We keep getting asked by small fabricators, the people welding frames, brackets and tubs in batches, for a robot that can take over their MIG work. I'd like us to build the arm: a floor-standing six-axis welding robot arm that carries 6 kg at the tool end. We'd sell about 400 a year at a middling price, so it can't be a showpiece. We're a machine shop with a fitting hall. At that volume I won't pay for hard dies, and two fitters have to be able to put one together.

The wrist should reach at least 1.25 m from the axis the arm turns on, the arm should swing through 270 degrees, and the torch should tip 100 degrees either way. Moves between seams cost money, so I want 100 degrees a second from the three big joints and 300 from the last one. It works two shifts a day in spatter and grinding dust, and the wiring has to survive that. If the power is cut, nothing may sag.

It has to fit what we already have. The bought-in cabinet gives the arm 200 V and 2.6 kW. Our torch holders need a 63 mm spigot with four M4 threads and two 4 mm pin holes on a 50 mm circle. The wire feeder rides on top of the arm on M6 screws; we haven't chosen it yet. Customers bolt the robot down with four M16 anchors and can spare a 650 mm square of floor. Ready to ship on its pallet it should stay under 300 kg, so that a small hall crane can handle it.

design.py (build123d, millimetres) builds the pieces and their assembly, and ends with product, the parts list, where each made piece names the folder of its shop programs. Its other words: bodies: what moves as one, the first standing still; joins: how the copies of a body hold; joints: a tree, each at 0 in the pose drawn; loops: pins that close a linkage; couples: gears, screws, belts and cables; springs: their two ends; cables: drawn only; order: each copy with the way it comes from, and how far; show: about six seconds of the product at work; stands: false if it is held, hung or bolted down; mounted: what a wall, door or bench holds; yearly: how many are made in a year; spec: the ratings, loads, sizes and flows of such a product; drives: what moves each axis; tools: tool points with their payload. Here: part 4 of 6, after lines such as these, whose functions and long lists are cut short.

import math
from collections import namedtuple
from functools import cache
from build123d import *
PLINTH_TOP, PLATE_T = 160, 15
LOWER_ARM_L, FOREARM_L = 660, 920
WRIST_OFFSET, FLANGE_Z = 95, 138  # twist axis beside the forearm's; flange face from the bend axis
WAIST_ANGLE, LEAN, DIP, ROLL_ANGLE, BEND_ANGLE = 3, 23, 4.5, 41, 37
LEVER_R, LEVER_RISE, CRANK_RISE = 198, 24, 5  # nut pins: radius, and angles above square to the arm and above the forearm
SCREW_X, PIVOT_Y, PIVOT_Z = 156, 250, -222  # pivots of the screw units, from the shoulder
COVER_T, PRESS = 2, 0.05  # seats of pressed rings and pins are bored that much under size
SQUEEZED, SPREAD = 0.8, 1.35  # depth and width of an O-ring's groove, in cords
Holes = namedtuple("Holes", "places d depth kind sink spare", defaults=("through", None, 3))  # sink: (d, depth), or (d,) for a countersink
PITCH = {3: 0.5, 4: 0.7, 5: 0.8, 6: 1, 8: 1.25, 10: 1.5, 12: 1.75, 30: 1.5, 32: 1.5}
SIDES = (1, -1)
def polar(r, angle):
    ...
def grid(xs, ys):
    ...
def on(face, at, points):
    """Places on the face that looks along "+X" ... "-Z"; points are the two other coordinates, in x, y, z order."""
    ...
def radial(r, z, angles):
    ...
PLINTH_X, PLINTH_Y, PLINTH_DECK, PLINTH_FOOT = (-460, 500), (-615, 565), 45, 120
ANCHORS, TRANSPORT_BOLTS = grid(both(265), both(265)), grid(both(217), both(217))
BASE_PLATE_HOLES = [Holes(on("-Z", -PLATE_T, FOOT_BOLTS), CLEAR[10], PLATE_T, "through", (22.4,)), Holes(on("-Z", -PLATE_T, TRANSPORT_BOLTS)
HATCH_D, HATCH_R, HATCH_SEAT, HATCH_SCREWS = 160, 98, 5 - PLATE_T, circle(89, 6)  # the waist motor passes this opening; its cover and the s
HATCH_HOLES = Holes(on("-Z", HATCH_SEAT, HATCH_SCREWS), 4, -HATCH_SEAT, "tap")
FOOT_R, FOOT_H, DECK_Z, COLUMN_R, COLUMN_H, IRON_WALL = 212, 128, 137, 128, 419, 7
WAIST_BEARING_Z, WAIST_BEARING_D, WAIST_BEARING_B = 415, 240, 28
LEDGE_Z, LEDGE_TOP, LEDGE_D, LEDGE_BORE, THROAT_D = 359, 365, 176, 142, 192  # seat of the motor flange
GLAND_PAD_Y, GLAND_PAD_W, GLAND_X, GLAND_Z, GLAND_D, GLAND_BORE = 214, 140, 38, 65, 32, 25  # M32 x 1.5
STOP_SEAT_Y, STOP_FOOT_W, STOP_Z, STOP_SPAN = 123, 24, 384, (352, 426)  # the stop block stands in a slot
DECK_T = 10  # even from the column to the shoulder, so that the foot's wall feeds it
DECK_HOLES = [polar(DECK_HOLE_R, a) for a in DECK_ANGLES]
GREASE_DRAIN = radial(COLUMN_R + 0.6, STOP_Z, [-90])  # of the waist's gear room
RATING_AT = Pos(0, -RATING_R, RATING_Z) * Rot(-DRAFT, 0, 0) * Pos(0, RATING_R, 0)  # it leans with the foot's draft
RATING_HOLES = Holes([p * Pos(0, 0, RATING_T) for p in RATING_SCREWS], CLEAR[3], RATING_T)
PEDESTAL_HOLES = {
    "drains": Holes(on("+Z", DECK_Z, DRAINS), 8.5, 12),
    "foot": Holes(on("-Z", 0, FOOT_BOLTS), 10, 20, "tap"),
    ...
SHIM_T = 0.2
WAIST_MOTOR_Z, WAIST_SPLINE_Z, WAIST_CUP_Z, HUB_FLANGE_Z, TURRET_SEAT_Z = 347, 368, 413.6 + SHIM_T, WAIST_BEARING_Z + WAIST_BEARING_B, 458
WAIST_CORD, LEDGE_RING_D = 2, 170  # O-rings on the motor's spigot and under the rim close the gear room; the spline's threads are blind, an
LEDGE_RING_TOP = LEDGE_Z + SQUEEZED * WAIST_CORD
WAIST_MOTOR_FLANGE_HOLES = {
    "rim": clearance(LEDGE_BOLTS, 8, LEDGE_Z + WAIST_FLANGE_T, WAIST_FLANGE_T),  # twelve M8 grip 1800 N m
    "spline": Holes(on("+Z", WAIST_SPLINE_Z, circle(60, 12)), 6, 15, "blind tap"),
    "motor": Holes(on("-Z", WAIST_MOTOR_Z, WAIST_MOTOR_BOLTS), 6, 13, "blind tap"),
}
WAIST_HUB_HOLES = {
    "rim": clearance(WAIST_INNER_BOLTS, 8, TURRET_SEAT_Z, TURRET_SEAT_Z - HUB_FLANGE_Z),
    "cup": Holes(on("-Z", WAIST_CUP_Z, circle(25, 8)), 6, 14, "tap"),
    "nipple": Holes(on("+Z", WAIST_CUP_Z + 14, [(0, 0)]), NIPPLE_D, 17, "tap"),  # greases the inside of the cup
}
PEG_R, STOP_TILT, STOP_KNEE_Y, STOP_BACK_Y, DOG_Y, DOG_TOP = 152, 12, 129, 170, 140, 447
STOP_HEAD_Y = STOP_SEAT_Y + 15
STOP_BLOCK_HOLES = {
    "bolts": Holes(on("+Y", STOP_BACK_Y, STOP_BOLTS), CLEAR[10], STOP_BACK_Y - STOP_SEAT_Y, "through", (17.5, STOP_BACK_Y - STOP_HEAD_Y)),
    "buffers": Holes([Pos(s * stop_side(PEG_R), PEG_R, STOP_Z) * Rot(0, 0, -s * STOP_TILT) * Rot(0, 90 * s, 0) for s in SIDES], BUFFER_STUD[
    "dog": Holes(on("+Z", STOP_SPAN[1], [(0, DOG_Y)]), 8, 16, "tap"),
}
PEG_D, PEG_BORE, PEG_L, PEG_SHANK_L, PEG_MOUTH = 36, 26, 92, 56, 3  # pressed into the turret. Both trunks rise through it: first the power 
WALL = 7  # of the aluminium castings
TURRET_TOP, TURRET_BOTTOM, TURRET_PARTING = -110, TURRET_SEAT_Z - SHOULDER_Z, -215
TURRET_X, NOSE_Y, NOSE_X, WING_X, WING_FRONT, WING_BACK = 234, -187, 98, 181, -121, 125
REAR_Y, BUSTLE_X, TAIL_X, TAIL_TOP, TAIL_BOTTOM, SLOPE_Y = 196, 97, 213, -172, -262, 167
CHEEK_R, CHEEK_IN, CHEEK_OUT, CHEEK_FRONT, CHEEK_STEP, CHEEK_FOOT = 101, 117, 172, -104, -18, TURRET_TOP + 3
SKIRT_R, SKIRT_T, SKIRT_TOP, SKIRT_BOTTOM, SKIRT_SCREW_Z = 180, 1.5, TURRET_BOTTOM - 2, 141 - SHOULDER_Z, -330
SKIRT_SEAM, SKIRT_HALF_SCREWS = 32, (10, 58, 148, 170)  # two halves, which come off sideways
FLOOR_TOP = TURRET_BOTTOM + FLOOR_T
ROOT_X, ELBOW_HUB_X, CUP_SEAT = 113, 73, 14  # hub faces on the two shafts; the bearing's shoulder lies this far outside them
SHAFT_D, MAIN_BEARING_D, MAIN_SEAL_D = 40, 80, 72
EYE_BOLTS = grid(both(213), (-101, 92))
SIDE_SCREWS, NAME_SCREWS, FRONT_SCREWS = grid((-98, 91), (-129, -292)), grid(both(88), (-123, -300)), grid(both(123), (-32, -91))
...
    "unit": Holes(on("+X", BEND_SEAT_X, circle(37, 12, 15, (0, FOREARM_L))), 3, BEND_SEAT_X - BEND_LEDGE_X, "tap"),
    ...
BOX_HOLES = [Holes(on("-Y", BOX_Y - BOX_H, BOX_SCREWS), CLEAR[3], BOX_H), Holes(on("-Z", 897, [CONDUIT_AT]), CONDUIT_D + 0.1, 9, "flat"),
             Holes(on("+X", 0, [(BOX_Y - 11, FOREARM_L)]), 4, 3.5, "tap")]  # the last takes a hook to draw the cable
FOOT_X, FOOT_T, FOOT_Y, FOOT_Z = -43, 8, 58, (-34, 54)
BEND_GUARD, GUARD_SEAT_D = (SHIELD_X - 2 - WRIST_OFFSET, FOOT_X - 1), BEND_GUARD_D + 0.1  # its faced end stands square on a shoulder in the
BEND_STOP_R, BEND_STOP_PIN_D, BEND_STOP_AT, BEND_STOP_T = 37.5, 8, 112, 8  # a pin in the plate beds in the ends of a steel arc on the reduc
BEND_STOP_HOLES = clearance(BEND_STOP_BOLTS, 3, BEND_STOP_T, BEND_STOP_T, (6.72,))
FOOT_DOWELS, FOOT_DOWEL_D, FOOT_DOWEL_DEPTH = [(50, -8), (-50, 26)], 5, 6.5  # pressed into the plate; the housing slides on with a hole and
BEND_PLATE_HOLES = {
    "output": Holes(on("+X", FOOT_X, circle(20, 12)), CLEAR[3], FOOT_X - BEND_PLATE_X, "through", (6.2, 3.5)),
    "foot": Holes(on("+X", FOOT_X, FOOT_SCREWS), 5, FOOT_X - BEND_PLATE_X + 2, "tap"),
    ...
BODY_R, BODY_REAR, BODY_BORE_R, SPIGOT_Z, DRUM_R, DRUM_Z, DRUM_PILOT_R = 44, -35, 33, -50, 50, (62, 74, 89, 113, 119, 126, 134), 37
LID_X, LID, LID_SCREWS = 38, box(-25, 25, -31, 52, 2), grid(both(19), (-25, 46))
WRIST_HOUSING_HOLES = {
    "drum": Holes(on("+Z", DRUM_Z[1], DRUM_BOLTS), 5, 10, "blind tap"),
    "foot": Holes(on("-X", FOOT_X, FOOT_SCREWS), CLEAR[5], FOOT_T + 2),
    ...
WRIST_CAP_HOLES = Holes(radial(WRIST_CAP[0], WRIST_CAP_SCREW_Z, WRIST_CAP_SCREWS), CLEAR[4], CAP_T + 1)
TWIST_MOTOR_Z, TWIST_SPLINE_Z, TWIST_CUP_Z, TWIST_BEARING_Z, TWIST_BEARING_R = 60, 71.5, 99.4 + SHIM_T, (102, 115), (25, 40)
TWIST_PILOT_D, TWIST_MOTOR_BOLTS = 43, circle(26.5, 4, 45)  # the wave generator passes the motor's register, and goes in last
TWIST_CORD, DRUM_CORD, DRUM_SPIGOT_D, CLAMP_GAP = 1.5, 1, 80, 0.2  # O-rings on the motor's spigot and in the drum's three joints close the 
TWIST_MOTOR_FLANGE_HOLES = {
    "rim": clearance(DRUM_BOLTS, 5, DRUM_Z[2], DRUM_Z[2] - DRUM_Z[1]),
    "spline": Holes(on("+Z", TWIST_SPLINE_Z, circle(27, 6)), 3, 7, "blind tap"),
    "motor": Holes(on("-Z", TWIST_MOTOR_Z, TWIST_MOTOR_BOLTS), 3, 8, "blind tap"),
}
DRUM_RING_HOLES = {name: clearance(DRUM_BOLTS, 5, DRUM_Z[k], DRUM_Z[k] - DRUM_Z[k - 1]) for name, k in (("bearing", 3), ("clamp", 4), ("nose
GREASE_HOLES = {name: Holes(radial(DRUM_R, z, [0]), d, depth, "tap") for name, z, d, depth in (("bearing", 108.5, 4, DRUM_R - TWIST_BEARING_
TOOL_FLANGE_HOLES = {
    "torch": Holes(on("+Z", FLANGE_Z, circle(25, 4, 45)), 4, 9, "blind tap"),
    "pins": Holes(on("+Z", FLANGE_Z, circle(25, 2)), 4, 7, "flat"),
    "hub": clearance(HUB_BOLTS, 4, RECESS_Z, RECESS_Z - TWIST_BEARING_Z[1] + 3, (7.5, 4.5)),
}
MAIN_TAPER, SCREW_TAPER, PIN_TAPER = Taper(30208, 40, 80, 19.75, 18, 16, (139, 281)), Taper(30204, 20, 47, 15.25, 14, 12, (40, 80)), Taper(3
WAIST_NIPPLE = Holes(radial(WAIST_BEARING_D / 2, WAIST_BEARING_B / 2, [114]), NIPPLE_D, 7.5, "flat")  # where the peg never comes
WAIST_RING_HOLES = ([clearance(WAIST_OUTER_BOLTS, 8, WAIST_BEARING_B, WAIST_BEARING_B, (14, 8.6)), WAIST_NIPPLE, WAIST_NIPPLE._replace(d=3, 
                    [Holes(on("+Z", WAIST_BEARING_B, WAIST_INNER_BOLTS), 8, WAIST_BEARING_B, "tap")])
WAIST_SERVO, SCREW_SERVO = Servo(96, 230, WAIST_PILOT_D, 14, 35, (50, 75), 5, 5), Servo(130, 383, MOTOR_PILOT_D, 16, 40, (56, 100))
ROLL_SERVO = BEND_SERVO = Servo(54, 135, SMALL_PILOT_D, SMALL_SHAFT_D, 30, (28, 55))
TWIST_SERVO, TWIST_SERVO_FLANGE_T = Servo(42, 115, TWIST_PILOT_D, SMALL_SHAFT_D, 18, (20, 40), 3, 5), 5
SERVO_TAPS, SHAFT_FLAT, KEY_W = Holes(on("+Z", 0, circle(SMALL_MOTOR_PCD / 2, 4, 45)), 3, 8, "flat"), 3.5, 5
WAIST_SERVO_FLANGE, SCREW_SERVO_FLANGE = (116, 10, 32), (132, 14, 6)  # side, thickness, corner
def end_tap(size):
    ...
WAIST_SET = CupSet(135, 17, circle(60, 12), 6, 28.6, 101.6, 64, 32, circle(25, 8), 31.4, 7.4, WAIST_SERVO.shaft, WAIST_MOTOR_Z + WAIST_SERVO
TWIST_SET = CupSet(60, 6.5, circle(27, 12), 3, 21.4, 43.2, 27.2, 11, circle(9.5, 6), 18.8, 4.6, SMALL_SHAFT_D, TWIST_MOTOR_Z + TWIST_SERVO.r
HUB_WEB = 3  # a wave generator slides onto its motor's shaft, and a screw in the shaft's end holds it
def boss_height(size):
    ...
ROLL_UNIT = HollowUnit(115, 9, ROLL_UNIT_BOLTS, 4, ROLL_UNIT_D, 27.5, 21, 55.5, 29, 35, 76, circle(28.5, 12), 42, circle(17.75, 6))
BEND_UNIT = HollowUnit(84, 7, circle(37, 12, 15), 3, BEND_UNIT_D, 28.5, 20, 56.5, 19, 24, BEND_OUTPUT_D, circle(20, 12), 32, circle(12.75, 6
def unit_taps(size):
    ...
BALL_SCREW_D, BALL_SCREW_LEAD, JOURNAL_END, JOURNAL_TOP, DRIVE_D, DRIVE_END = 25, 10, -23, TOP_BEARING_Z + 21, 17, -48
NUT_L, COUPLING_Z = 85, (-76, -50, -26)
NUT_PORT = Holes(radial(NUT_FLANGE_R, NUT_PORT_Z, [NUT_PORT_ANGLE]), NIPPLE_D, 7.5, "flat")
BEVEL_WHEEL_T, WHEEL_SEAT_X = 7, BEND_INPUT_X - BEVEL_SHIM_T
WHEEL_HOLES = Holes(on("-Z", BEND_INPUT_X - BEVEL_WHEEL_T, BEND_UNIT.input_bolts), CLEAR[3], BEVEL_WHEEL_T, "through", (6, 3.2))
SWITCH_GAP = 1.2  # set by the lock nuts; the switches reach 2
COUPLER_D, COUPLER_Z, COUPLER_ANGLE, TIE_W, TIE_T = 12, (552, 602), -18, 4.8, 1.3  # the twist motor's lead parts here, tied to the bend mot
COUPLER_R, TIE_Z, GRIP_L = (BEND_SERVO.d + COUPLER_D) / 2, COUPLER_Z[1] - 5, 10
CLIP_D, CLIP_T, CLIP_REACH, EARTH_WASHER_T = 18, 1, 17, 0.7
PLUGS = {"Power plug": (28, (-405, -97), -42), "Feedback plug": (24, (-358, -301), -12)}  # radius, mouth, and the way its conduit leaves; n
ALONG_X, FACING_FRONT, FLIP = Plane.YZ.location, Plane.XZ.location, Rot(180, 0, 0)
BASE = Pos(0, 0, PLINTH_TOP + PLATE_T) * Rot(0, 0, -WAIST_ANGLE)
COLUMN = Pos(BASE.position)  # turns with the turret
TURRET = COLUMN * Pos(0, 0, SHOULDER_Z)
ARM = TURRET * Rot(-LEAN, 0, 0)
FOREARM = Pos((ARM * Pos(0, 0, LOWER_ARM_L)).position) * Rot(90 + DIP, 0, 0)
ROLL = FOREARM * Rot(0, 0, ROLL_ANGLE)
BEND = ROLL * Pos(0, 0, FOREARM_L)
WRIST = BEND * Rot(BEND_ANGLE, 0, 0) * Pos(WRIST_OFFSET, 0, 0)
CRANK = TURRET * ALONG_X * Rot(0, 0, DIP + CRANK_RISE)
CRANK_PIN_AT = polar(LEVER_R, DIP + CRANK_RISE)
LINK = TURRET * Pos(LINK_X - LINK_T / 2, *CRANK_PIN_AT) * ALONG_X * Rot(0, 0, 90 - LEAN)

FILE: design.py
TURRET_CLIP, TURRET_EARTH, RAIL = TURRET * Pos(*FLOOR_STUDS[0], FLOOR_TOP + 2), TURRET * Pos(*FLOOR_STUDS[1], FLOOR_TOP + 2) * Rot(0, 0, 90), TURRET * Pos(0, 0, FLOOR_TOP)
ARM_CLIP, ARM_EARTH = (ARM * Pos(x, ARM_Y - WALL, z) * Rot(90, 0, 0) for x, z in ARM_STUDS)
FINGER_AT = ARM * Plane((-FINGER_T / 2, ARM_Y, ANGLE_SWITCH_Z), (0, 0, -1), (1, 0, 0)).location
ANGLE_SWITCH = ARM * Pos(LINK_X + LINK_T / 2 + SWITCH_GAP, ANGLE_SWITCH_Y, ANGLE_SWITCH_Z) * ALONG_X * FLIP

Unit = namedtuple("Unit", "name side rocker nut travel")  # travel: from the pivot to the nut


def screw_unit_frames(name, side, pin_angle):
    y, z = (a - b for a, b in zip(polar(LEVER_R, pin_angle), (PIVOT_Y, PIVOT_Z)))
    rocker = TURRET * Pos(side * SCREW_X, PIVOT_Y, PIVOT_Z) * Rot(math.degrees(math.atan2(-y, z)), 0, 0)
    return Unit(name, side, rocker, rocker * Pos(0, 0, math.hypot(y, z)) * Rot(0, 0, 90 - 90 * side), math.hypot(y, z))


SHOULDER_UNIT, ELBOW_UNIT = UNITS = screw_unit_frames("shoulder", 1, LEVER_RISE - LEAN), screw_unit_frames("elbow", -1, DIP + CRANK_RISE)


def point(frame, *at):
    return [round(v, 4) for v in (frame * Pos(*at or (0, 0, 0))).position]


def heading(frame, way="+Z"):
    step = [int(way[0] + "1") * (a == way[1]) for a in "XYZ"]
    return [round(v, 6) for v in (frame * Pos(*step)).position - frame.position]


def outward(side):
    """z looks out along the x axis, to that side."""
    return ALONG_X if side > 0 else ALONG_X * FLIP


def shifted(frame, places, lift=0):
    return [frame * p * Pos(0, 0, lift) for p in (places.places if isinstance(places, Holes) else places)]


# ---------------------------------------------------------------- putting it together
PLACES, BODIES, SCREWS, JOINS = {}, {}, {}, []
COVER_SCREW = "Cover screw, thread lock"


def note(name, body, place):
    PLACES.setdefault(name, []).append(place)
    copy = f"{name}-{len(PLACES[name])}"
    BODIES.setdefault(body, []).append(copy)
    return copy


def last(name):
    return f"{name}-{len(PLACES[name])}"


def put(name, body, places, way="+Z", travel=60, **joins):
    """Steps for the copies of a piece. It comes from way, in its own frame; press="Hub" joins it to the last hub."""
    steps = {}
    for place in places if isinstance(places, list) else [places]:
        copy = note(name, body, place)
        steps.setdefault(tuple(heading(place, way)), []).append(copy)
        JOINS.extend([copy, last(other), kind] for kind, other in joins.items())
    return [{"put": copies, "from": list(direction), "travel": travel} for direction, copies in steps.items()]


def via(steps, frame, *moves):
    """The same steps, round a corner: the moves lead from the place outward."""
    return [{"put": step["put"], "path": [[round(v, 3) for v in (frame * Pos(*move)).position - frame.position] for move in moves]} for step in steps]


def tied(steps):
    """The same steps, for a strap that is closed round what is there."""
    return [{"put": step["put"], "in_place": "tied"} for step in steps]


def together(*parts):
    """The parts of one bought unit go in as one."""
    return [{**parts[0][0], "put": [copy for steps in parts for copy in steps[0]["put"]]}]


def screws(name, size, body, places, travel=None):
    standard, d, length = size
    SCREWS[name] = size
    return put(name, body, places, travel=travel or length + 2)


def flange_screws(name, size, body, frame, places):
    """They are offered in from the side, beside a tube."""
    steps = []
    for place in places:
        step, = screws(name, size, body, frame * place)
        out = Vector(point(frame, *list(place.position)[:2], 0)) - frame.position
        steps.append({"put": step["put"], "path": [[round(v, 3) for v in move] for move in (Vector(step["from"]) * step["travel"], out.normalized() * 40)]})
    return steps


def cap(d, length):
    return "ISO4762", d, length


def button(d, length):
    return "ISO7380", d, length


def group(name, frame, way, travel, *steps):
    """What is built on the bench first."""
    return [{"group": name, "steps": [step for part in steps for step in part]}, {"put": ["@" + name], "from": heading(frame, way), "travel": travel}]


def sheet(name, body, place, holes, frame, size=button(4, 8), way="+Z"):
    """A cover and its screws."""
    return put(name, body, place, way, 30) + screws(COVER_SCREW if size == button(4, 8) else f"{name} screw", size, body, shifted(frame, holes, COVER_T))


def earth_steps(body, place, length, travel=15, lugs=1):
    """Lugs on a toothed washer, which bites into the bare metal; a second lug points the other way."""
    return [*put("Earth washer", body, place, travel=15),
            *[step for k in range(lugs) for step in put("Earth lug", body, place * Pos(0, 0, EARTH_WASHER_T + k) * Rot(0, 0, 180 * k), travel=travel)],
            *screws(f"Earth screw M6x{length}", cap(6, length), body, place * Pos(0, 0, EARTH_WASHER_T + lugs))]


def dowel_steps(d, length, body, places, piece):
    return put(f"Dowel {d}x{length}", body, places, travel=length + 2, press=piece)


def clip_steps(body, place, length, *moves):
    return [*via(put("Cable clip", body, place), place, *moves), *screws(f"Clip screw M6x{length}, thread lock", cap(6, length), body, place * Pos(0, 0, CLIP_T))]


def pedestal_steps():
    holes, stop, dog = PEDESTAL_HOLES, STOP_BLOCK_HOLES, DOG_TOP - STOP_SPAN[1] - 0.64 * 8
    return [*put("Pedestal", "base", BASE), *put("Conduit gland", "base", shifted(BASE, holes["glands"])),
            *earth_steps("base", BASE * Pos(0, GLAND_PAD_Y, 35) * Rot(-90, 0, 0) * Rot(0, 0, 60), 12),
            *put("Rating plate", "base", BASE * RATING_AT, "-Y"), *screws("Plate screw, thread lock", button(3, 4), "base", shifted(BASE * RATING_AT, RATING_HOLES)),
            *put("Deck grommet", "base", [BASE * Pos(*at, DECK_Z - DECK_T) for at in DECK_HOLES], travel=25, snap="Pedestal"),
            *screws("Plug screw, thread lock", ("ISO4026", 8, 8), "base", shifted(BASE, GREASE_DRAIN, -0.5)),
            *put("Stop block", "base", BASE, "+Y"), *screws("Stop block screw", cap(10, 30), "base", shifted(BASE, stop["bolts"], STOP_HEAD_Y - STOP_BACK_Y), 65),
            *put("Buffer", "base", shifted(BASE, stop["buffers"]), travel=12),
            *group("dog", BASE, "+Z", 20, screws("Home dog", ("ISO4017", 8, 25), "base", shifted(BASE, stop["dog"], dog)), put("Dog nut", "base", shifted(BASE, stop["dog"]), "-Z", 25))]


def waist_steps():
    """The round flexspline goes into the circular spline before there is a wave generator."""
    holes, spline, bearing = WAIST_MOTOR_FLANGE_HOLES, Pos(0, 0, WAIST_SPLINE_Z), Pos(0, 0, WAIST_BEARING_Z)
    return [*group("waist spline", BASE, "+Z", 100, put("Waist motor flange", "base", BASE), put("Waist circular spline", "base", BASE * spline),
                   put("Waist flange O-ring", "base", BASE * Pos(0, 0, (LEDGE_Z + LEDGE_RING_TOP) / 2), "-Z", 20),
                   screws("Waist spline screw", cap(6, 30), "base", shifted(BASE, holes["spline"], WAIST_SET.width))),
            *screws("Waist flange screw, thread sealant", cap(8, 30), "base", shifted(BASE, holes["rim"]), 75),
            *together(put("Waist bearing outer ring", "base", BASE * bearing), put("Waist bearing inner ring", "turret", COLUMN * bearing)),
            *screws("Waist bearing screw", cap(8, 35), "base", shifted(BASE, PEDESTAL_HOLES["bearing"], WAIST_BEARING_B - 8.6), 50),
            *put("Grease nipple", "base", shifted(BASE * bearing, WAIST_NIPPLE), travel=12),
            *group("waist output", COLUMN, "+Z", 100,
                   put("Waist hub", "turret", COLUMN), put("Waist V-ring", "turret", COLUMN * Pos(0, 0, HUB_FLANGE_Z), "-Z", 90, press="Waist hub"),
                   put("Grease nipple", "turret", shifted(COLUMN, WAIST_HUB_HOLES["nipple"])),
                   put("Waist friction shim", "turret", COLUMN * Pos(0, 0, WAIST_CUP_Z - SHIM_T), "-Z"), put("Waist flexspline", "turret", COLUMN * spline, "-Z"),
                   screws("Waist cup screw, thread lock", cap(6, 20), "turret", shifted(COLUMN, WAIST_HUB_HOLES["cup"], boss_height(WAIST_SET) + SHIM_T), 70))]


def turret_steps():
    holes, switches = TURRET_HOLES, shifted(COLUMN, on("-Z", DOG_TOP + SWITCH_GAP, WAIST_SWITCHES))
    return [*group("turret", TURRET, "+Z", 130,
                   put("Turret", "turret", TURRET), put("Stop peg", "turret", shifted(TURRET, holes["peg"]), travel=90, press="Turret"),
                   put("Trunk bush", "turret", TURRET * Pos(0, -PEG_R, TURRET_BOTTOM + PEG_SHANK_L), travel=25, press="Turret"),
                   put("Proximity switch", "turret", switches, travel=25), put("Switch nut", "turret", shifted(TURRET, holes["switches"]), travel=15),
                   via(put("Connector rail", "turret", RAIL), TURRET, (0, 0, 40), (0, -100, 0), (0, 0, 380)), screws("Rail screw, thread lock", cap(5, 25), "turret", shifted(TURRET, holes["rail"])),
                   clip_steps("turret", TURRET_CLIP, 12, (0, 0, 25), (-50, 0, 0), (0, 0, 380)), earth_steps("turret", TURRET_EARTH, 12, 60, 2)),
            *screws("Turret screw", cap(8, 50), "turret", shifted(TURRET, holes["floor seats"], -2), 260)]


def base_steps():
    """The waist motor goes in from below with its wave generator and is plugged in; then the base plate and its cover close the foot. It comes out through the plate's opening."""
    plate, motor, over_bolts = BASE_PLATE_HOLES, BASE * Pos(0, 0, WAIST_MOTOR_Z), on("+Z", 0, TRANSPORT_BOLTS)
    skirts = [TURRET * Rot(0, 0, SKIRT_SEAM + half) for half in (0, 180)]
    return [*put("Pallet", "base", Rot(0, 0, -WAIST_ANGLE)),
            *group("stand", BASE, "+Z", 100, pedestal_steps(), waist_steps(), turret_steps(),
                   group("waist drive", BASE, "-Z", 420,
                         together(put("Waist motor", "base", motor, "-Z"), put("Waist motor shaft", "waist rotor", motor)),
                         put("Waist motor O-ring", "base", motor * Pos(0, 0, SQUEEZED * WAIST_CORD / 2)), put("Waist wave generator", "waist rotor", BASE * Pos(0, 0, WAIST_SPLINE_Z)),
                         screws("Waist shaft screw, thread lock", cap(5, 12), "waist rotor", shifted(motor, end_tap(WAIST_SERVO), HUB_WEB))),
                   screws("Waist motor screw", cap(6, 20), "base", shifted(BASE, WAIST_MOTOR_FLANGE_HOLES["motor"], WAIST_SERVO_FLANGE[1]), 360),
                   put("Base plate", "base", BASE, "-Z"), screws("Foot screw", ("ISO10642", 10, 35), "base", shifted(BASE, plate[0])),
                   sheet("Hatch cover", "base", BASE * Pos(0, 0, HATCH_SEAT - COVER_T), HATCH_HOLES, BASE, way="-Z")),
            *screws("Transport bolt", ("ISO4017", 10, 100), "base", shifted(BASE, plate[1], PLINTH_DECK)),
            *[step for at in TRANSPORT_BOLTS for step in via(put("Transport washer", "base", BASE * Pos(*at, 0)), BASE, (0, 0, 60), (*at, 0))], *put("Transport nut", "base", shifted(BASE, over_bolts, 2)),
            *put("Skirt", "turret", skirts, "+Y", 200), *screws(COVER_SCREW, button(4, 8), "turret", shifted(TURRET, TURRET_HOLES["skirt"], SKIRT_T))]


def main_bearing_steps(frame, hub_x, outer, inner):
    """Sleeve, seal, shim, taper roller bearing and lock nut, on both ends of a shaft."""
    steps = []
    for side in SIDES:
        at = lambda x: frame * Pos(side * (hub_x + x), 0, 0) * outward(side)
        steps += [*put("Seal sleeve", inner, at(0), travel=70), *put("Main seal", outer, at(5.5), travel=70, press="Turret" if outer == "turret" else "Lower arm"),
                  *put("Preload shim", inner, at(SLEEVE_L), travel=70),
                  *together(put("Main bearing cup", outer, at(CUP_SEAT), press="Turret" if outer == "turret" else "Lower arm"), put("Main bearing cone", inner, at(CUP_SEAT))),
                  *put("Main lock nut", inner, at(CONE_BACK))]
    return steps


def pin_cups(body, piece, frame, side):
    return [step for x, way in zip(PIN_SHOULDERS, (-side, side)) for step in put("Pin bearing cup", body, frame * Pos(side * x, 0, 0) * outward(way), travel=30, press=piece)]


def shoulder_steps():
    crank = []
    for face, way in zip(CRANK_HUB, (-1, 1)):
        at = TURRET * Pos(face - way * CRANK_SEAT_L, 0, 0) * outward(way)
        crank += together(put("Crank bearing outer ring", "crank", at), put("Crank bearing inner ring", "lower arm", at))
    crank[1:1] = put("Crank spacer", "lower arm", TURRET * ALONG_X, travel=170)
    JOINS.extend([copy, "Crank-1", "press"] for copy in BODIES["crank"])
    return [*group("lower arm", ARM, "+Z", 260,
                   put("Lower arm", "lower arm", ARM), pin_cups("lower arm", "Lower arm", ARM * Pos(0, *LEVER_AT), 1),
                   clip_steps("lower arm", ARM_CLIP, 8, (0, 0, 160)), earth_steps("lower arm", ARM_EARTH * Rot(0, 0, 90), 8),
                   put("Buffer", "lower arm", shifted(ARM, LOWER_ARM_HOLES["buffers"]), travel=12),
                   put("Lead bush", "lower arm", shifted(ARM, LOWER_ARM_HOLES["lead"], -WALL), travel=15, press="Lower arm"),
                   put("Switch bracket", "lower arm", FINGER_AT, "+Y"), screws("Switch bracket screw, thread lock", cap(4, 12), "lower arm", shifted(FINGER_AT, FINGER_HOLES["foot"])),
                   put("Proximity switch", "lower arm", ANGLE_SWITCH, "-Z", 40), put("Switch nut", "lower arm", shifted(FINGER_AT, FINGER_HOLES["switch"]), travel=25),
                   group("crank", ARM, "-Z", 200, put("Crank", "crank", CRANK), crank, pin_cups("crank", "Crank", TURRET * Pos(0, *CRANK_PIN_AT), -1))),
            *put("Shoulder shaft", "lower arm", ARM * ALONG_X, travel=350), *main_bearing_steps(ARM, ROOT_X, "turret", "lower arm")]

def screw_unit_steps(unit):
    frame, side, title = unit.rocker, unit.side, unit.name.capitalize()
    rocker, screw, nut_body = (f"{unit.name} {part}" for part in ("rocker", "screw", "nut"))
    pin, pin_name = unit.nut * Pos(-COLLAR_FLAT, 0, 0) * outward(-1), "Lever pin" if side > 0 else "Crank pin"
    cone = lambda x, way: unit.nut * Pos(x - SCREW_X, 0, 0) * outward(way)
    lower, upper, motor, top = frame * Pos(0, 0, THRUST_SHOULDERS[0]) * FLIP, frame * Pos(0, 0, THRUST_SHOULDERS[1]), frame * Pos(0, 0, MOTOR_FACE), frame * Pos(0, 0, TOP_BEARING_Z)
    switches, stop = on("+Y", SPINE_Y + SPINE_T, grid([0], SWITCH_Z[unit.name])), frame * Pos(0, 0, STOP_BEARING_Z)
    band = lambda body, place, z, angle, way: put("Band clamp", body, place * Pos(0, 0, z) * Rot(0, 0, angle), way, 15)  # slipped over a cuff, and drawn tight when that is on its seat
    bench = [put("Screw bracket", rocker, frame), put("Screw bearing cup", rocker, [lower, upper], travel=110, press="Screw bracket"),
             put("Rocker pin", rocker, [frame * Pos(s * ROCKER_PIN_IN, 0, 0) * outward(s) for s in SIDES], press="Screw bracket"),
             group(screw, frame, "+Z", 110,
                   together(put("Ball screw", screw, frame), put("Ball nut", nut_body, unit.nut)),
                   group(nut_body, frame, "-Z", 400, put("Collar", nut_body, unit.nut), put(pin_name, nut_body, pin, press="Collar"),
                         put("Backing ring", nut_body, pin * Pos(0, 0, PIN_SHOULDER), travel=110),
                         put("Pin seal ring", nut_body, cone(PIN_SHOULDERS[1], 1), "-Z", 110), put("Pin bearing cone", nut_body, cone(PIN_SHOULDERS[1], 1), "-Z", 110),
                         put("Lower stop", nut_body, unit.nut * Pos(0, 0, -COLLAR_H - CUFF_L - LOWER_STOP_L), "-Z", 20, glue="Collar"),
                         put("Stop washer", nut_body, unit.nut * Pos(0, 0, BRACKET_TOP + CUFF_L - LOWER_CONTACT), "-Z", 20, glue="Lower stop")),
                   put("Stop seat", nut_body, unit.nut, travel=400), screws("Ball nut screw", cap(6, 25), nut_body, shifted(unit.nut, STOP_SEAT_HOLES, -STOP_SEAT_HOLES.sink[1]), 40),
                   put("Long grease nipple", nut_body, shifted(unit.nut, NUT_PORT), travel=25),
                   put(f"{title} upper stop", nut_body, unit.nut * Pos(0, 0, STOP_SEAT_Z), travel=400, press="Stop seat"),
                   put("Screw bearing cone", screw, upper, "-Z", 90),
                   group(f"{unit.name} lower bellows", frame, "-Z", 300, put(f"{title} lower bellows", rocker, frame * Pos(0, 0, BRACKET_TOP)),
                         band(rocker, frame, BRACKET_TOP, 90 - 80 * side, "-Z"), band(nut_body, unit.nut, -COLLAR_H - CUFF_L, 135, "+Z"))),
             put("Screw bearing cone", screw, lower, travel=110), put("Screw seal ring", screw, lower, travel=110), put("Screw lock nut", screw, lower * Pos(0, 0, SCREW_TAPER.width + SEAL_RING_T), travel=100),
             group(f"{unit.name} motor", frame, "-Z", 90, together(put("Screw motor", rocker, motor), put("Screw motor shaft", screw, motor)), put("Coupling", screw, frame, clamp="Screw motor shaft")),
             screws("Screw motor screw", cap(8, 30), rocker, shifted(frame, BRACKET_HOLES["motor"], SCREW_SERVO_FLANGE[1])),
             screws("Plug screw, thread lock", ("ISO4026", 8, 8), rocker, shifted(frame, KEY_HOLES, -0.5)),
             put("Breather", rocker, shifted(frame, BRACKET_HOLES["breather"]), travel=15),
             group(f"{unit.name} upper bellows", frame, "+Z", 420, put(f"{title} upper bellows", rocker, frame * Pos(0, 0, unit.travel + COLLAR_H)),
                   band(nut_body, unit.nut, COLLAR_H, 10, "-Z"), band(rocker, frame, SPINE_TAB - CUFF_L, 90, "+Z")),
             put("Spine", rocker, frame, travel=720), screws("Spine screw, thread lock", cap(6, 16), rocker, shifted(frame, SPINE_HOLES["foot"])),
             put("Proximity switch", rocker, [p * FLIP for p in shifted(frame, switches, COLLAR_R + SWITCH_GAP - SPINE_Y - SPINE_T)], "-Z", 40),
             put("Switch nut", rocker, shifted(frame, switches)),
             put("Grease nipple", rocker, shifted(frame, BRACKET_HOLES["nipple"]), travel=20),
             put("Cap seat", rocker, frame), together(put("Stop bearing housing washer", rocker, stop), put("Stop bearing balls", screw, stop), put("Stop bearing shaft washer", screw, stop)), put("Stop sleeve", screw, frame, press="Stop bearing shaft washer"),
             together(put("Top bearing outer ring", rocker, top), put("Top bearing inner ring", screw, top)),
             put("Screw lock nut", screw, top * Pos(0, 0, TOP_BEARING_B), travel=20), screws("Cap seat screw", cap(4, 20), rocker, shifted(frame, CAP_SEAT_HOLES["bolts"])),
             put("Screw cap", rocker, frame, travel=90), screws(COVER_SCREW, button(4, 8), rocker, shifted(frame, CAP_HOLES))]
    blocks = [TURRET * Pos(side * SCREW_X + s * BLOCK_X, PIVOT_Y, PIVOT_Z) * ALONG_X for s in SIDES]
    for s, block in zip(SIDES, blocks):
        needles, lid = block * Pos(0, 0, -BLOCK_T / 2), Pos(block.position) * Pos(s * BLOCK_T / 2, 0, 0) * outward(s)
        bench += [put("Thrust washer", rocker, frame * Pos(s * BRACKET_X, 0, 0) * outward(s)),
                  group(f"{unit.name} block {s:+}", TURRET, "+X" if s > 0 else "-X", 40, put("Pillow block", "turret", block),
                        together(put("Needle bearing cup", "turret", needles, press="Pillow block"), put("Needle bearing needles", rocker, needles))),
                  put("Pivot cap", "turret", lid), screws("Pivot cap screw", button(4, 12), "turret", shifted(lid, PIVOT_CAP_HOLES, -2.5))]
    return [*group(f"{unit.name} unit", TURRET, "+X" if side > 0 else "-X", 260, *bench),
            *screws("Pillow block screw", cap(8, 70), "turret", [p for block in blocks for p in shifted(block, PILLOW_BLOCK_HOLES["bolts"], BLOCK_SEAT - BLOCK_BACK)], 110),
            *put("Pin bearing cone", nut_body, cone(PIN_SHOULDERS[0], -1), travel=58), *put("Pin seal ring", nut_body, cone(PIN_SHOULDERS[0], -1), travel=46),
            *put("Pin lock nut", nut_body, cone(PIN_SHOULDERS[0] - PIN_TAPER.width - SEAL_RING_T, -1), travel=42)]


def elbow_steps():
    eyes, end = [LINK, LINK * Pos(LOWER_ARM_L, 0, 0)], PLACES["Crank pin"][0] * Pos(0, 0, PIN_EYE[1])
    holes, washers = ELBOW_HOUSING_HOLES, [FOREARM * Pos(x, *LINK_AT) * outward(-s) for s, x in zip(SIDES, LINK_FACES)]
    return [*group("link", TURRET, "+X", 30, put("Rear link", "link", LINK),
                   *[together(put("Needle bearing cup", "link", eye, press="Rear link"), put("Needle bearing needles", body, eye)) for eye, body in zip(eyes, ("elbow nut", "forearm"))]),
            *put("End washer", "elbow nut", end, travel=10), *screws("Link screw, thread lock", cap(8, 16), "elbow nut", end * Pos(0, 0, 3)),
            *put("Elbow housing", "forearm", FOREARM, "+Y", 200), *put("Elbow shaft", "forearm", FOREARM * ALONG_X, "-Z", 260), *main_bearing_steps(FOREARM, ELBOW_HUB_X, "lower arm", "forearm"),
            *[step for place in washers for step in via(put("Thrust washer", "forearm", place), FOREARM, (0, -110, 0))],
            *put("Link pin", "forearm", FOREARM * Pos(LINK_PIN[1], *LINK_AT) * outward(-1), travel=110, press="Elbow housing"),
            *put("Link circlip", "forearm", FOREARM * Pos(LINK_PIN[0] - 0.05, *LINK_AT) * outward(-1), travel=30, snap="Elbow housing"),
            *screws("Feeder screw", cap(6, 16), "forearm", shifted(FOREARM, holes["feeder"].places + holes["entry"].places, 6)),  # parked until a wire feeder and its hose are fitted
            *dowel_steps(6, 14, "forearm", shifted(FOREARM, holes["dowel"], -7.5), "Elbow housing")]


def roll_steps():
    holes, seat, teeth, motor = ROLL_HOUSING_HOLES, Pos(0, 0, ROLL_SEAT_Z), FOREARM * Pos(0, 0, ROLL_INPUT_Z), FOREARM * Pos(*ROLL_MOTOR_AT, CASE_Z)
    half_tooth, stop = Rot(0, 0, 180 / PINION_TEETH), FOREARM * Pos(0, ROLL_STOP_T / 2 - ROLL_STOP_R, ROLL_SEAT_Z) * FACING_FRONT
    pinion = teeth * Pos(*ROLL_MOTOR_AT, 0) * half_tooth
    return [*group("roll housing", FOREARM, "+Z", 40,
                   put("Roll housing", "forearm", FOREARM),
                   group("roll reducer", FOREARM, "+Z", 110,
                         together(put("Roll reducer housing", "forearm", FOREARM * seat), put("Roll reducer output", "roll tube", ROLL * seat), put("Roll reducer input", "roll input", FOREARM * seat)),
                         put("Roll gear", "roll input", teeth, "-Z"), screws("Roll gear screw", cap(3, 14), "roll input", shifted(teeth, ROLL_GEAR_HOLES))),
                   screws("Roll reducer screw", cap(4, 16), "forearm", shifted(FOREARM, holes["unit"], ROLL_UNIT.flange), 65),
                   put("Roll stop", "forearm", stop, "+Y"), screws("Roll stop screw, thread lock", cap(4, 14), "forearm", shifted(stop, ROLL_STOP_HOLES), 60),
                   group("roll drive", FOREARM, "-Z", 240,
                         put("Gear case", "forearm", FOREARM), put("Gear case seal", "forearm", FOREARM * Pos(0, 0, CASE_SEAL_Z), press="Gear case"),
                         together(put("Roll motor", "forearm", motor, "-Z"), put("Roll motor shaft", "roll rotor", motor * half_tooth)),
                         screws("Wrist motor screw", cap(3, 14), "forearm", shifted(motor, SERVO_TAPS, CASE_FLOOR), 65),
                         group("roll pinion", FOREARM, "+Z", 60, put("Roll pinion", "roll rotor", pinion),
                               screws("Set screw, thread lock", ("ISO4026", 4, 5), "roll rotor", shifted(pinion, ROLL_PINION_HOLE, SHAFT_FLAT + 5 - PINION_HUB_R)))),
                   screws("Gear case screw", cap(4, 20), "forearm", shifted(FOREARM, holes["case"]), 75)),
            *flange_screws("Joint screw", cap(6, 25), "forearm", FOREARM, holes["joint"].places), *screws("Grease screw", cap(4, 6), "forearm", shifted(FOREARM, holes["vent"])),
            *put("Grease nipple", "forearm", shifted(FOREARM, CASE_PORT), travel=10),
            *group("roll hub", ROLL, "+Z", 120, put("Roll hub", "roll tube", ROLL), put("Roll guard", "roll tube", ROLL, "-Z", glue="Roll hub"),
                   put("Roll cable bush", "roll tube", ROLL * Pos(0, 0, ROLL_GUARD[0]), "-Z", 15, press="Roll guard"),
                   screws("Roll dog, thread lock", cap(6, 12), "roll tube", shifted(ROLL, on("-Z", ROLL_OUTPUT_Z - 2.5, ROLL_DOGS)))),
            *screws("Roll hub screw", cap(4, 20), "roll tube", shifted(ROLL, ROLL_HUB_HOLES["output"], -9), 40),
            *dowel_steps(5, 12, "roll tube", shifted(ROLL, ROLL_HUB_HOLES["dowel"], -6.5), "Roll hub"),
            *put("Roll tube", "roll tube", ROLL), *flange_screws("Roll tube screw", cap(5, 20), "roll tube", ROLL, on("+Z", ROLL_FLANGE_Z, ROLL_BOLTS)),
            *dowel_steps(4, 30, "roll tube", shifted(ROLL, ROLL_TUBE_HOLES["front dowels"], -7.5), "Roll tube")]


def bend_steps():
    motor, bearing, across = ROLL * Pos(0, 0, BEND_MOTOR_Z), ROLL * Pos(0, 0, SHAFT_BEARING_Z), BEND * ALONG_X
    seat, output = across * Pos(0, 0, BEND_SEAT_X), WRIST * Pos(BEND_SEAT_X - WRIST_OFFSET, 0, 0) * ALONG_X
    shaft, wheel, stop = ROLL * Rot(0, 0, 180 / BEVEL_TEETH[0]), across * Rot(0, 0, -90), seat * Pos(0, 0, BEND_UNIT.flange)
    bolts = shifted(ROLL, NECK_HOLES["unit"], BEND_UNIT.flange)
    bench, way_in = group("conduit", ROLL, "-Y", 50, put("Conduit", "roll tube", ROLL), put("Conduit clip", "roll tube", ROLL, travel=310, clamp="Conduit"),
                          put("Conduit grip", "roll tube", ROLL * Pos(*CONDUIT_AT, CONDUIT_RUN[1] - GRIP_L), travel=15, press="Conduit"),
                          put("Conduit grip", "roll tube", ROLL * CONDUIT_MOUTH, "-Z", 15, press="Conduit"))
    return [*group("bend drive", ROLL, "+Z", 160,
                   put("Motor ring", "roll tube", ROLL), together(put("Bend motor", "roll tube", motor, "-Z"), put("Bend motor shaft", "bend rotor", shaft * Pos(0, 0, BEND_MOTOR_Z))),
                   screws("Wrist motor screw", cap(3, 14), "roll tube", shifted(ROLL, MOTOR_RING_HOLES["motor"]), 30),
                   put("Bend shaft", "bend rotor", shaft), screws("Set screw, thread lock", ("ISO4026", 4, 5), "bend rotor", shifted(shaft, BEND_SHAFT_HOLE, SHAFT_FLAT + 5 - 9)),
                   together(put("Shaft bearing outer ring", "roll tube", bearing), put("Shaft bearing inner ring", "bend rotor", bearing, press="Bend shaft")),
                   put("Pinion shim", "bend rotor", shaft * Pos(0, 0, BEVEL_HUB_Z)), put("Bevel pinion", "bend rotor", shaft * Pos(0, 0, FOREARM_L)),
                   dowel_steps(CROSS_PIN_D, 16, "bend rotor", shaft * Pos(-8, 0, CROSS_PIN_Z) * ALONG_X, "Bend shaft")),
            *put("Wrist neck", "roll tube", ROLL, travel=200),
            *flange_screws("Neck screw", cap(5, 40), "roll tube", ROLL, on("+Z", NECK_FLANGE_Z, FRONT_BOLTS)),
            *together(put("Bend reducer housing", "roll tube", seat), put("Bend reducer output", "wrist", output), put("Bend reducer input", "bend input", seat * Rot(0, 0, -90))),
            *screws("Bend reducer screw", cap(3, 14), "roll tube", [*bolts[:7], bolts[11]], 30),
            *put("Bend stop", "roll tube", stop, travel=20), *screws("Bend stop screw", ("ISO10642", 3, 20), "roll tube", shifted(stop, BEND_STOP_HOLES), 30),
            *put("Wheel shim", "bend input", wheel * Pos(0, 0, WHEEL_SEAT_X), "-Z"), *put("Bevel wheel", "bend input", wheel, "-Z"),
            *screws("Bevel wheel screw", cap(3, 8), "bend input", shifted(wheel, WHEEL_HOLES, -WHEEL_HOLES.sink[1]), 30),
            *screws("Port screw", ("ISO4026", 6, 6), "roll tube", shifted(ROLL, NECK_HOLES["grease"], -0.5)),
            bench, *via([way_in], ROLL, (0, -3, 6), (0, -50, 0)),
            *screws("Clip screw", cap(4, 8), "roll tube", shifted(ROLL, radial(ROLL_TUBE_R + 0.8, CLIP_Z, [CLIP_ANGLE]))),
            *put("Conduit box", "roll tube", ROLL, "+Z", 70), *screws("Box screw", cap(3, 22), "roll tube", shifted(ROLL, BOX_HOLES[0])),
            *screws("Box plug", button(4, 6), "roll tube", shifted(ROLL, BOX_HOLES[2])),
            *group("bend plate", WRIST, "+X", 90, put("Bend plate", "wrist", WRIST), put("Bend guard", "wrist", WRIST * ALONG_X, "-Z", 30, glue="Bend plate"),
                   put("Bend stop pin", "wrist", WRIST * Pos(FOOT_X - 17.5, 0, BEND_STOP_R) * ALONG_X, "-Z", 20, press="Bend plate"),
                   dowel_steps(FOOT_DOWEL_D, 12, "wrist", shifted(WRIST, BEND_PLATE_HOLES["dowels"], -7), "Bend plate")),
            *screws("Bend plate screw", cap(3, 10), "wrist", shifted(WRIST, BEND_PLATE_HOLES["output"], -3.5), 20)]


def wrist_steps():
    motor, spline, bearing = (WRIST * Pos(0, 0, z) for z in (TWIST_MOTOR_Z, TWIST_SPLINE_Z, TWIST_BEARING_Z[0]))
    holes, drum_ring = TWIST_MOTOR_FLANGE_HOLES, lambda k: put("Drum O-ring", "wrist", WRIST * Pos(0, 0, DRUM_Z[k] - SQUEEZED * DRUM_CORD / 2), travel=40)
    return [*put("Wrist housing", "wrist", WRIST, "+X"), *screws("Wrist foot screw", cap(5, 16), "wrist", shifted(WRIST, WRIST_HOUSING_HOLES["seats"], -2)),
            *group("twist spline", WRIST, "+Z", 40, put("Twist motor flange", "wrist", WRIST), put("Twist circular spline", "wrist", spline),
                   screws("Twist spline screw", cap(3, 12), "wrist", shifted(WRIST, holes["spline"], TWIST_SET.width), 30)),
            *drum_ring(2), *put("Bearing ring", "wrist", WRIST),
            *group("twist output", WRIST, "+Z", 60,
                   put("Twist hub", "flange", WRIST), put("Twist grease cap", "flange", WRIST * Pos(0, 0, TWIST_BEARING_Z[0] + 3), press="Twist hub"),
                   put("Twist friction shim", "flange", WRIST * Pos(0, 0, TWIST_CUP_Z - SHIM_T), "-Z"), put("Twist flexspline", "flange", spline, "-Z"),
                   screws("Twist cup screw, thread lock", cap(3, 14), "flange", shifted(WRIST, on("-Z", TWIST_CUP_Z - SHIM_T - boss_height(TWIST_SET), TWIST_SET.boss_bolts)), 40),
                   together(put("Twist bearing outer ring", "wrist", bearing), put("Twist bearing inner ring", "flange", bearing)),
                   put("Tool flange", "flange", WRIST), screws("Tool flange screw, thread sealant", cap(4, 25), "flange", shifted(WRIST, TOOL_FLANGE_HOLES["hub"], -4.5), 45)),
            *drum_ring(3), *put("Clamp ring", "wrist", WRIST), *drum_ring(4),
            *group("nose", WRIST, "+Z", 40, put("Nose ring", "wrist", WRIST), put("Nose seal", "wrist", WRIST * Pos(0, 0, DRUM_Z[5] - 1) * FLIP, press="Nose ring")),
            *screws("Drum screw", cap(5, 60), "wrist", shifted(WRIST, DRUM_RING_HOLES["nose"])),
            *group("twist drive", WRIST, "-Z", 150,
                   together(put("Twist motor", "wrist", motor, "-Z"), put("Twist motor shaft", "twist rotor", motor)), put("Twist motor O-ring", "wrist", motor * Pos(0, 0, SQUEEZED * TWIST_CORD / 2)),
                   put("Twist wave generator", "twist rotor", spline), screws("Twist shaft screw, thread lock", cap(3, 8), "twist rotor", shifted(motor, end_tap(TWIST_SERVO), HUB_WEB))),
            *screws("Twist motor screw", cap(3, 12), "wrist", shifted(motor, on("-Z", -TWIST_SERVO_FLANGE_T, TWIST_MOTOR_BOLTS)), 130),
            *screws("Grease screw", cap(4, 6), "wrist", shifted(WRIST, GREASE_HOLES["bearing"])), *screws("Set screw, thread lock", ("ISO4026", 4, 5), "wrist", shifted(WRIST, GREASE_HOLES["reducer"], -0.5)),
            *screws("Torch screw", cap(4, 16), "flange", shifted(WRIST, TOOL_FLANGE_HOLES["torch"], 9))]  # parked until a torch is fitted

def cover_steps():
    holes, steps = TURRET_HOLES, []
    for k, s in enumerate(SIDES):
        way, flat = "+Z" if s > 0 else "-Z", lambda x: Pos(s * x - COVER_T * (s < 0), 0, 0) * ALONG_X
        steps += [*sheet("Side cover", "turret", TURRET * flat(TURRET_X), on(("+X", "-X")[k], s * TURRET_X, SIDE_SCREWS), TURRET, way=way),
                  *sheet("Cheek cap", "turret", TURRET * flat(CHEEK_OUT), on(("+X", "-X")[k], s * CHEEK_OUT, CHEEK_SCREWS), TURRET, way=way),
                  *sheet("Elbow cap", "lower arm", ARM * Pos(0, 0, LOWER_ARM_L) * flat(ELBOW_BOSS_X), LOWER_ARM_HOLES["caps"].places[3 * k:3 * k + 3], ARM, way=way)]
    junction, access = TURRET * Pos(0, REAR_Y + COVER_T, 0) * FACING_FRONT, ARM * Pos(0, ACCESS_Y, 0) * FACING_FRONT
    board, lamp, data = junction * Pos(0, BOARD_Z, COVER_T + BOARD_LIFT), access * Pos(*LAMP_AT, COVER_T), TURRET * Pos(0, CHEEK_FRONT - COVER_T, 0) * FACING_FRONT
    return [*steps,
            *group("junction", TURRET, "+Y", 50, put("Junction plate", "turret", junction),
                   put("Grommet", "turret", [junction * Pos(*GROMMETS[0], 0), junction * Pos(*GROMMETS[1], COVER_T) * Rot(0, 180, 0)], snap="Junction plate"),
                   put("Standoff", "turret", shifted(junction, JUNCTION_PLATE_HOLES)),
                   screws("Board screw, thread lock", cap(3, 6), "turret", [p * FLIP for p in shifted(junction, JUNCTION_PLATE_HOLES, -COVER_T)]),
                   put("Junction board", "turret", board), screws("Board screw, thread lock", cap(3, 6), "turret", shifted(board, on("+Z", BOARD_T, BOARD_HOLES)))),
            *screws(COVER_SCREW, button(4, 8), "turret", shifted(TURRET, holes["junction"], COVER_T)),
            *sheet("Nameplate", "turret", TURRET * Pos(0, NOSE_Y, 0) * FACING_FRONT, holes["name"], TURRET),
            *sheet("Front cover", "turret", TURRET * Pos(0, CHEEK_FRONT, 0) * FACING_FRONT, holes["front"], TURRET),
            *put("Data plate", "turret", data), *screws("Plate screw, thread lock", button(3, 4), "turret", shifted(data, on("+Z", DATA_PLATE_T, DATA_SCREWS))),
            *put("Eye bolt", "turret", [TURRET * Pos(*at, TURRET_TOP - 1) * Rot(0, 0, a) for at, a in zip(EYE_BOLTS, (30, 105, 30, 105))]),
            *group("access", access, "+Z", 50, put("Access plate", "lower arm", access), together(put("Lamp bezel", "lower arm", lamp), put("Lamp lens", "lower arm", lamp, press="Lamp bezel")),
                   put("Lamp nut", "lower arm", access * Pos(*LAMP_AT, 0) * FLIP)),
            *screws(COVER_SCREW, button(4, 8), "lower arm", shifted(ARM, LOWER_ARM_HOLES["access"], COVER_T)),
            *sheet("Rear cover", "forearm", FOREARM * Pos(0, 0, TUBE_REAR - COVER_T), ELBOW_HOUSING_HOLES["rear"], FOREARM, button(3, 8), "-Z"),
            *put("Lead coupler", "roll tube", ROLL * Pos(*polar(COUPLER_R, COUPLER_ANGLE), 0), "+X", 40),
            *tied(put("Cable tie", "roll tube", ROLL * Rot(0, 0, COUPLER_ANGLE) * Pos(0, 0, TIE_Z), tie="Bend motor")),
            *[{**step, "from": heading(ROLL * Rot(0, 0, sum(WRAP_ANGLES) / 2), "+X")} for step in put("Tube cover", "roll tube", ROLL)],
            *screws("Tube cover screw", cap(4, 8), "roll tube", shifted(ROLL, WRAP_SCREWS, WRAP_T)),
            *put("Guard grip", "wrist", WRIST * ALONG_X * Pos(0, 0, BEND_GUARD[0]), "-Z", 30, press="Bend guard"),
            *put("Gear shield", "roll tube", BEND * ALONG_X * Pos(0, 0, SHIELD_X - SHIELD_T), "-Z", 30), *put("Bend cover", "roll tube", BEND * ALONG_X, "-Z", 30),
            *screws("Bend cover screw", cap(3, 20), "roll tube", shifted(BEND * ALONG_X, BEND_COVER_HOLES)),
            *sheet("Wrist lid", "wrist", WRIST * Pos(LID_X, 0, 0) * ALONG_X, WRIST_HOUSING_HOLES["lid"], WRIST, cap(4, 12)),
            *put("Wrist cap", "wrist", WRIST, "-Z"), *screws("Wrist cap screw", cap(4, 8), "wrist", shifted(WRIST, WRIST_CAP_HOLES)),
            *[step for name, (r, at, angle) in PLUGS.items() for step in put(name, "base", Plane((*at, PLINTH_TOP + r), polar(1, angle + 90), polar(1, angle)).location, "-Z", rests="Pallet")]]


ORDER = [*base_steps(), *shoulder_steps(), *screw_unit_steps(SHOULDER_UNIT), *screw_unit_steps(ELBOW_UNIT), *elbow_steps(), *roll_steps(), *bend_steps(),
         *wrist_steps(), *cover_steps()]
JOINS += [*[[f"Coupling-{k}", f"Ball screw-{k}", "clamp"] for k in (1, 2)], ["Cable tie-1", "Lead coupler-1", "tie"]]


# ---------------------------------------------------------------- what the pieces are
RED, PLATE_RED, ALUMINIUM, STEEL, BLACK_STEEL = "#b8382a paint", "#6e2f26 paint", "aluminium", "bright steel", "blackened steel"
CAST_AL, BAR_AL, SHEET_AL, SHEET, MILD, C45, ALLOY = "aluminium A356", "aluminium 6061-T6", "aluminium 5052-H32", "steel DC01", "mild steel S235", "steel C45", "alloy steel 42CrMo4"
MADE = {
    (MILD, PLATE_RED): ["Base plate"],
    ("cast iron", RED): ["Pedestal"],
    ("ductile iron", RED): ["Crank"],
    (CAST_AL, RED): ["Turret", "Lower arm", "Screw bracket", "Elbow housing", "Roll housing", "Roll tube", "Wrist neck", "Wrist housing"],
    (SHEET, RED): ["Hatch cover", "Skirt", "Side cover", "Front cover", "Cheek cap", "Junction plate", "Access plate", "Elbow cap", "Rear cover", "Tube cover", "Wrist lid"],
    (SHEET, "black paint"): ["Nameplate"],
    (SHEET_AL, ALUMINIUM): ["Data plate", "Rating plate", "Gear shield"],
    (SHEET_AL, RED): ["Screw cap", "Wrist cap"],
    (MILD, RED): ["Spine", "Conduit"],
    (C45, RED): ["Collar"],
    (MILD, STEEL): ["Roll stop", "Bend stop", "Switch bracket", "Roll guard"],
    (BAR_AL, RED): ["Rear link", "Pillow block", "Pivot cap", "Motor ring", "Conduit box", "Bend cover", "Bend plate", "Twist motor flange", "Bearing ring", "Clamp ring", "Nose ring"],
    (BAR_AL, ALUMINIUM): ["Waist motor flange", "Cap seat", "Stop seat", "Gear case", "Roll hub", "Bend guard"],
    (C45, STEEL): ["Waist hub", "Stop block", "Stop sleeve", "Stop washer", "Seal sleeve", "Crank spacer", "Backing ring", "Bend shaft", "Twist hub", "Tool flange"],
    (ALLOY, STEEL): ["Stop peg", "Shoulder shaft", "Elbow shaft", "Lever pin", "Crank pin", "Roll gear", "Roll pinion"],
    ("FR4", "green plastic"): ["Junction board"],
}
MAIN_NUT, PIN_NUT, SCREW_NUT = (SHAFT_D, 58, 9), (PIN_D, 45, 7), (JOURNAL_D, 32, 6)


def thread(male, d, start, end, pitch=None):
    return {"male": male, "d": d, "pitch": pitch or PITCH[d], "from": [0, 0, start], "to": [0, 0, end]}


def tapped(*patterns):
    return [{"male": False, "d": h.d, "pitch": PITCH[h.d], "from": point(p), "to": point(p, 0, 0, -h.depth)} for h in patterns for p in h.places]


def bought(name, material, finish, *parts):
    """The parts of one unit: (piece, grams) or (piece, grams, threads)."""
    return {part[0]: {"bought": name, "material": material, "finish": finish, "grams": part[1], **({"threads": part[2]} if part[2:] else {})} for part in parts}


def servo(piece, name, size, grams):
    name = f"AC servo motor 200 V, {name}, with absolute encoder"
    case, shaft = [tapped(SERVO_TAPS)] * (size.pilot == SMALL_PILOT_D), [tapped(end_tap(size))] if size.end_thread else []
    return {**bought(name, "aluminium", "#1c1c1e paint", (piece, grams[0], *case)), **bought(name, "steel", STEEL, (piece + " shaft", grams[1], *shaft))}


def taper_bearing(piece, size):
    return bought(f"taper roller bearing {size.number}, {size.bore} x {size.d} x {size.width}", "bearing steel 100Cr6", "ground steel", (piece + " cup", size.grams[0]), (piece + " cone", size.grams[1]))


def rings(piece, name, outer, inner):
    return bought(name, "bearing steel 100Cr6", "ground steel", (piece + " outer ring", *outer), (piece + " inner ring", *inner))


def reducer(piece, name, size, grams):
    output, drive = (tapped(h) for h in unit_taps(size))
    return bought(f"strain wave reducer, hollow unit {name}", "alloy steel", "grey steel", (piece + " housing", grams[0]), (piece + " output", grams[1], output), (piece + " input", grams[2], drive))


def component_set(axis, name, grams):
    return bought(f"strain wave reducer, cup component set {name}", "alloy steel", STEEL, *zip((f"{axis} {part}" for part in ("circular spline", "flexspline", "wave generator")), grams))


PIECES = {
    **{name: {"folder": name.lower().replace(" ", "_"), "material": material, "finish": finish} for (material, finish), names in MADE.items() for name in names},
    **{name: {"bought": f"{standard} M{d}x{length}", "finish": "zinc steel" if name in ("Transport bolt", "Torch screw") else BLACK_STEEL} for name, (standard, d, length) in SCREWS.items()},
    "Transport washer": {"bought": "ISO7089 M10"}, "Transport nut": {"bought": "ISO4032 M10"}, "Switch nut": {"bought": "ISO4035 M8x1"}, "Dog nut": {"bought": "ISO4032 M8"},
    **{f"{piece} bearing {part} ring": {"bought": f"BEARING {number}"} for piece, number in (("Top", 6004), ("Shaft", 6201)) for part in ("outer", "inner")},
    **bought("plastic pallet 960 x 1180 x 160, nine feet", "HDPE", "#74777a plastic", ("Pallet", 20000)),
    **bought("eye bolt DIN580 M12, 340 kg, steel C15E, zinc-plated", "steel", "zinc steel", ("Eye bolt", 163, [thread(True, 12, 0, -20.5)])),
    **servo("Waist motor", "750 W, 2.4 N m at 5 A, 3000 rpm, shaft seal, brake 24 V 3 N m", WAIST_SERVO, (3900, 1100)),
    **servo("Screw motor", "750 W, 3.6 N m at 5 A, 2000 rpm (3000 at most), brake 24 V 8 N m", SCREW_SERVO, (9000, 2000)),
    **servo("Roll motor", "200 W, 0.64 N m at 1.5 A, 3000 rpm, shaft seal, brake 24 V 1.3 N m", ROLL_SERVO, (1050, 280)),
    **servo("Bend motor", "200 W, 0.32 N m at 1.5 A, 6000 rpm, brake 24 V 0.6 N m", BEND_SERVO, (980, 270)),
    **servo("Twist motor", "60 W, 0.19 N m at 1 A, 3000 rpm, shaft seal, brake 24 V 0.3 N m", TWIST_SERVO, (480, 110)),
    **component_set("Waist", "40, 160 to 1, 294 N m, keyed hub", (850, 340, 510)), **component_set("Twist", "17, 50 to 1, 16 N m, D-bore hub", (75, 30, 45)),
    **reducer("Roll reducer", "25, 50 to 1, 39 N m, bore 29", ROLL_UNIT, (1428, 420, 200)), **reducer("Bend reducer", "17, 50 to 1, 16 N m, bore 19", BEND_UNIT, (680, 200, 120)),
    **bought("ball screw and nut 25 x 10, thread 556 long, 29 kN", "bearing steel", STEEL,
             ("Ball screw", 2270, [thread(True, BALL_SCREW_D, SCREW_SHOULDER, SCREW_END, BALL_SCREW_LEAD), thread(True, JOURNAL_D, JOURNAL_END, JOURNAL_END + 16, 1),
                                   thread(True, JOURNAL_D, JOURNAL_TOP, JOURNAL_TOP - 10, 1)]),
             ("Ball nut", 572, [thread(False, BALL_SCREW_D, NUT_TOP - NUT_L, NUT_TOP, BALL_SCREW_LEAD), *tapped(NUT_PORT)])),
    **bought("keyed clamp coupling 40 x 50, bores 16 and 17, 30 N m", "aluminium", ALUMINIUM, ("Coupling", 140)),
    **bought("straight bevel gear, module 1.25, 22 teeth, hardened", "steel 42CrMo4", STEEL, ("Bevel pinion", 30)),
    **bought("straight bevel gear, module 1.25, 66 teeth, hardened", "steel 42CrMo4", STEEL, ("Bevel wheel", 230)),
    **taper_bearing("Main bearing", MAIN_TAPER), **taper_bearing("Screw bearing", SCREW_TAPER), **taper_bearing("Pin bearing", PIN_TAPER),
    **rings("Waist bearing", "bolted crossed roller bearing 115 x 240 x 28, static 135 kN", [3971, tapped(WAIST_NIPPLE)], [2829, tapped(*WAIST_RING_HOLES[1])]),
    **rings("Twist bearing", "crossed roller bearing 50 x 80 x 13, split outer ring, 20.9 kN", [157], [113]),
    **bought("thrust ball bearing 51105, 25 x 42 x 11", "bearing steel 100Cr6", "ground steel", ("Stop bearing housing washer", 22.2), ("Stop bearing shaft washer", 22.8)),
    **bought("thrust ball bearing 51105, 25 x 42 x 11", "bearing steel 100Cr6 balls in a pressed steel cage", STEEL, ("Stop bearing balls", 15)),
    **rings("Crank bearing", "sealed ball bearing 6008, 40 x 68 x 15", [130], [62]),
    **bought("drawn cup needle bearing 20 x 26 x 20, sealed and greased, 12.7 kN", "bearing steel 100Cr6", STEEL, ("Needle bearing cup", 13), ("Needle bearing needles", 11)),
    **{piece: entry for name, size, (number, pitch, grams) in (("Main", MAIN_NUT, (8, 1.5, 85)), ("Pin", PIN_NUT, (6, 1.5, 43)), ("Screw", SCREW_NUT, (4, 1, 19)))
       for piece, entry in bought(f"self-locking bearing nut KM{number}, M{size[0]}x{pitch}", "steel", BLACK_STEEL, (f"{name} lock nut", grams, [thread(False, size[0], 0, size[2], pitch)])).items()},
    **bought("shim ring 40 x 50 x 0.5, steel, DIN 988", "steel", STEEL, ("Preload shim", 2.8)),
    **bought("hardened dowel pin 20 m6 x 45, steel, ISO 8734", "hardened steel", "ground steel", ("Rocker pin", 110)),
    **bought("hardened dowel pin 20 m6 x 80 with a thread to pull it, steel, ISO 8735", "hardened steel", "ground steel", ("Link pin", 186)),
    **bought("hardened dowel pin 8 m6 x 16, steel, ISO 8734", "hardened steel", "ground steel", ("Bend stop pin", 6.2)),
    **{name: {"bought": "ISO2338 " + name.split()[1], "finish": "ground steel"} for name in PLACES if name.startswith("Dowel")},
    **bought("shim ring 10 x 16 x 0.3, steel, DIN 988", "steel", STEEL, ("Pinion shim", 0.3)),
    **bought("laminated shim 19 x 32 x 0.3, 6 holes", "steel", STEEL, ("Wheel shim", 1.1)),
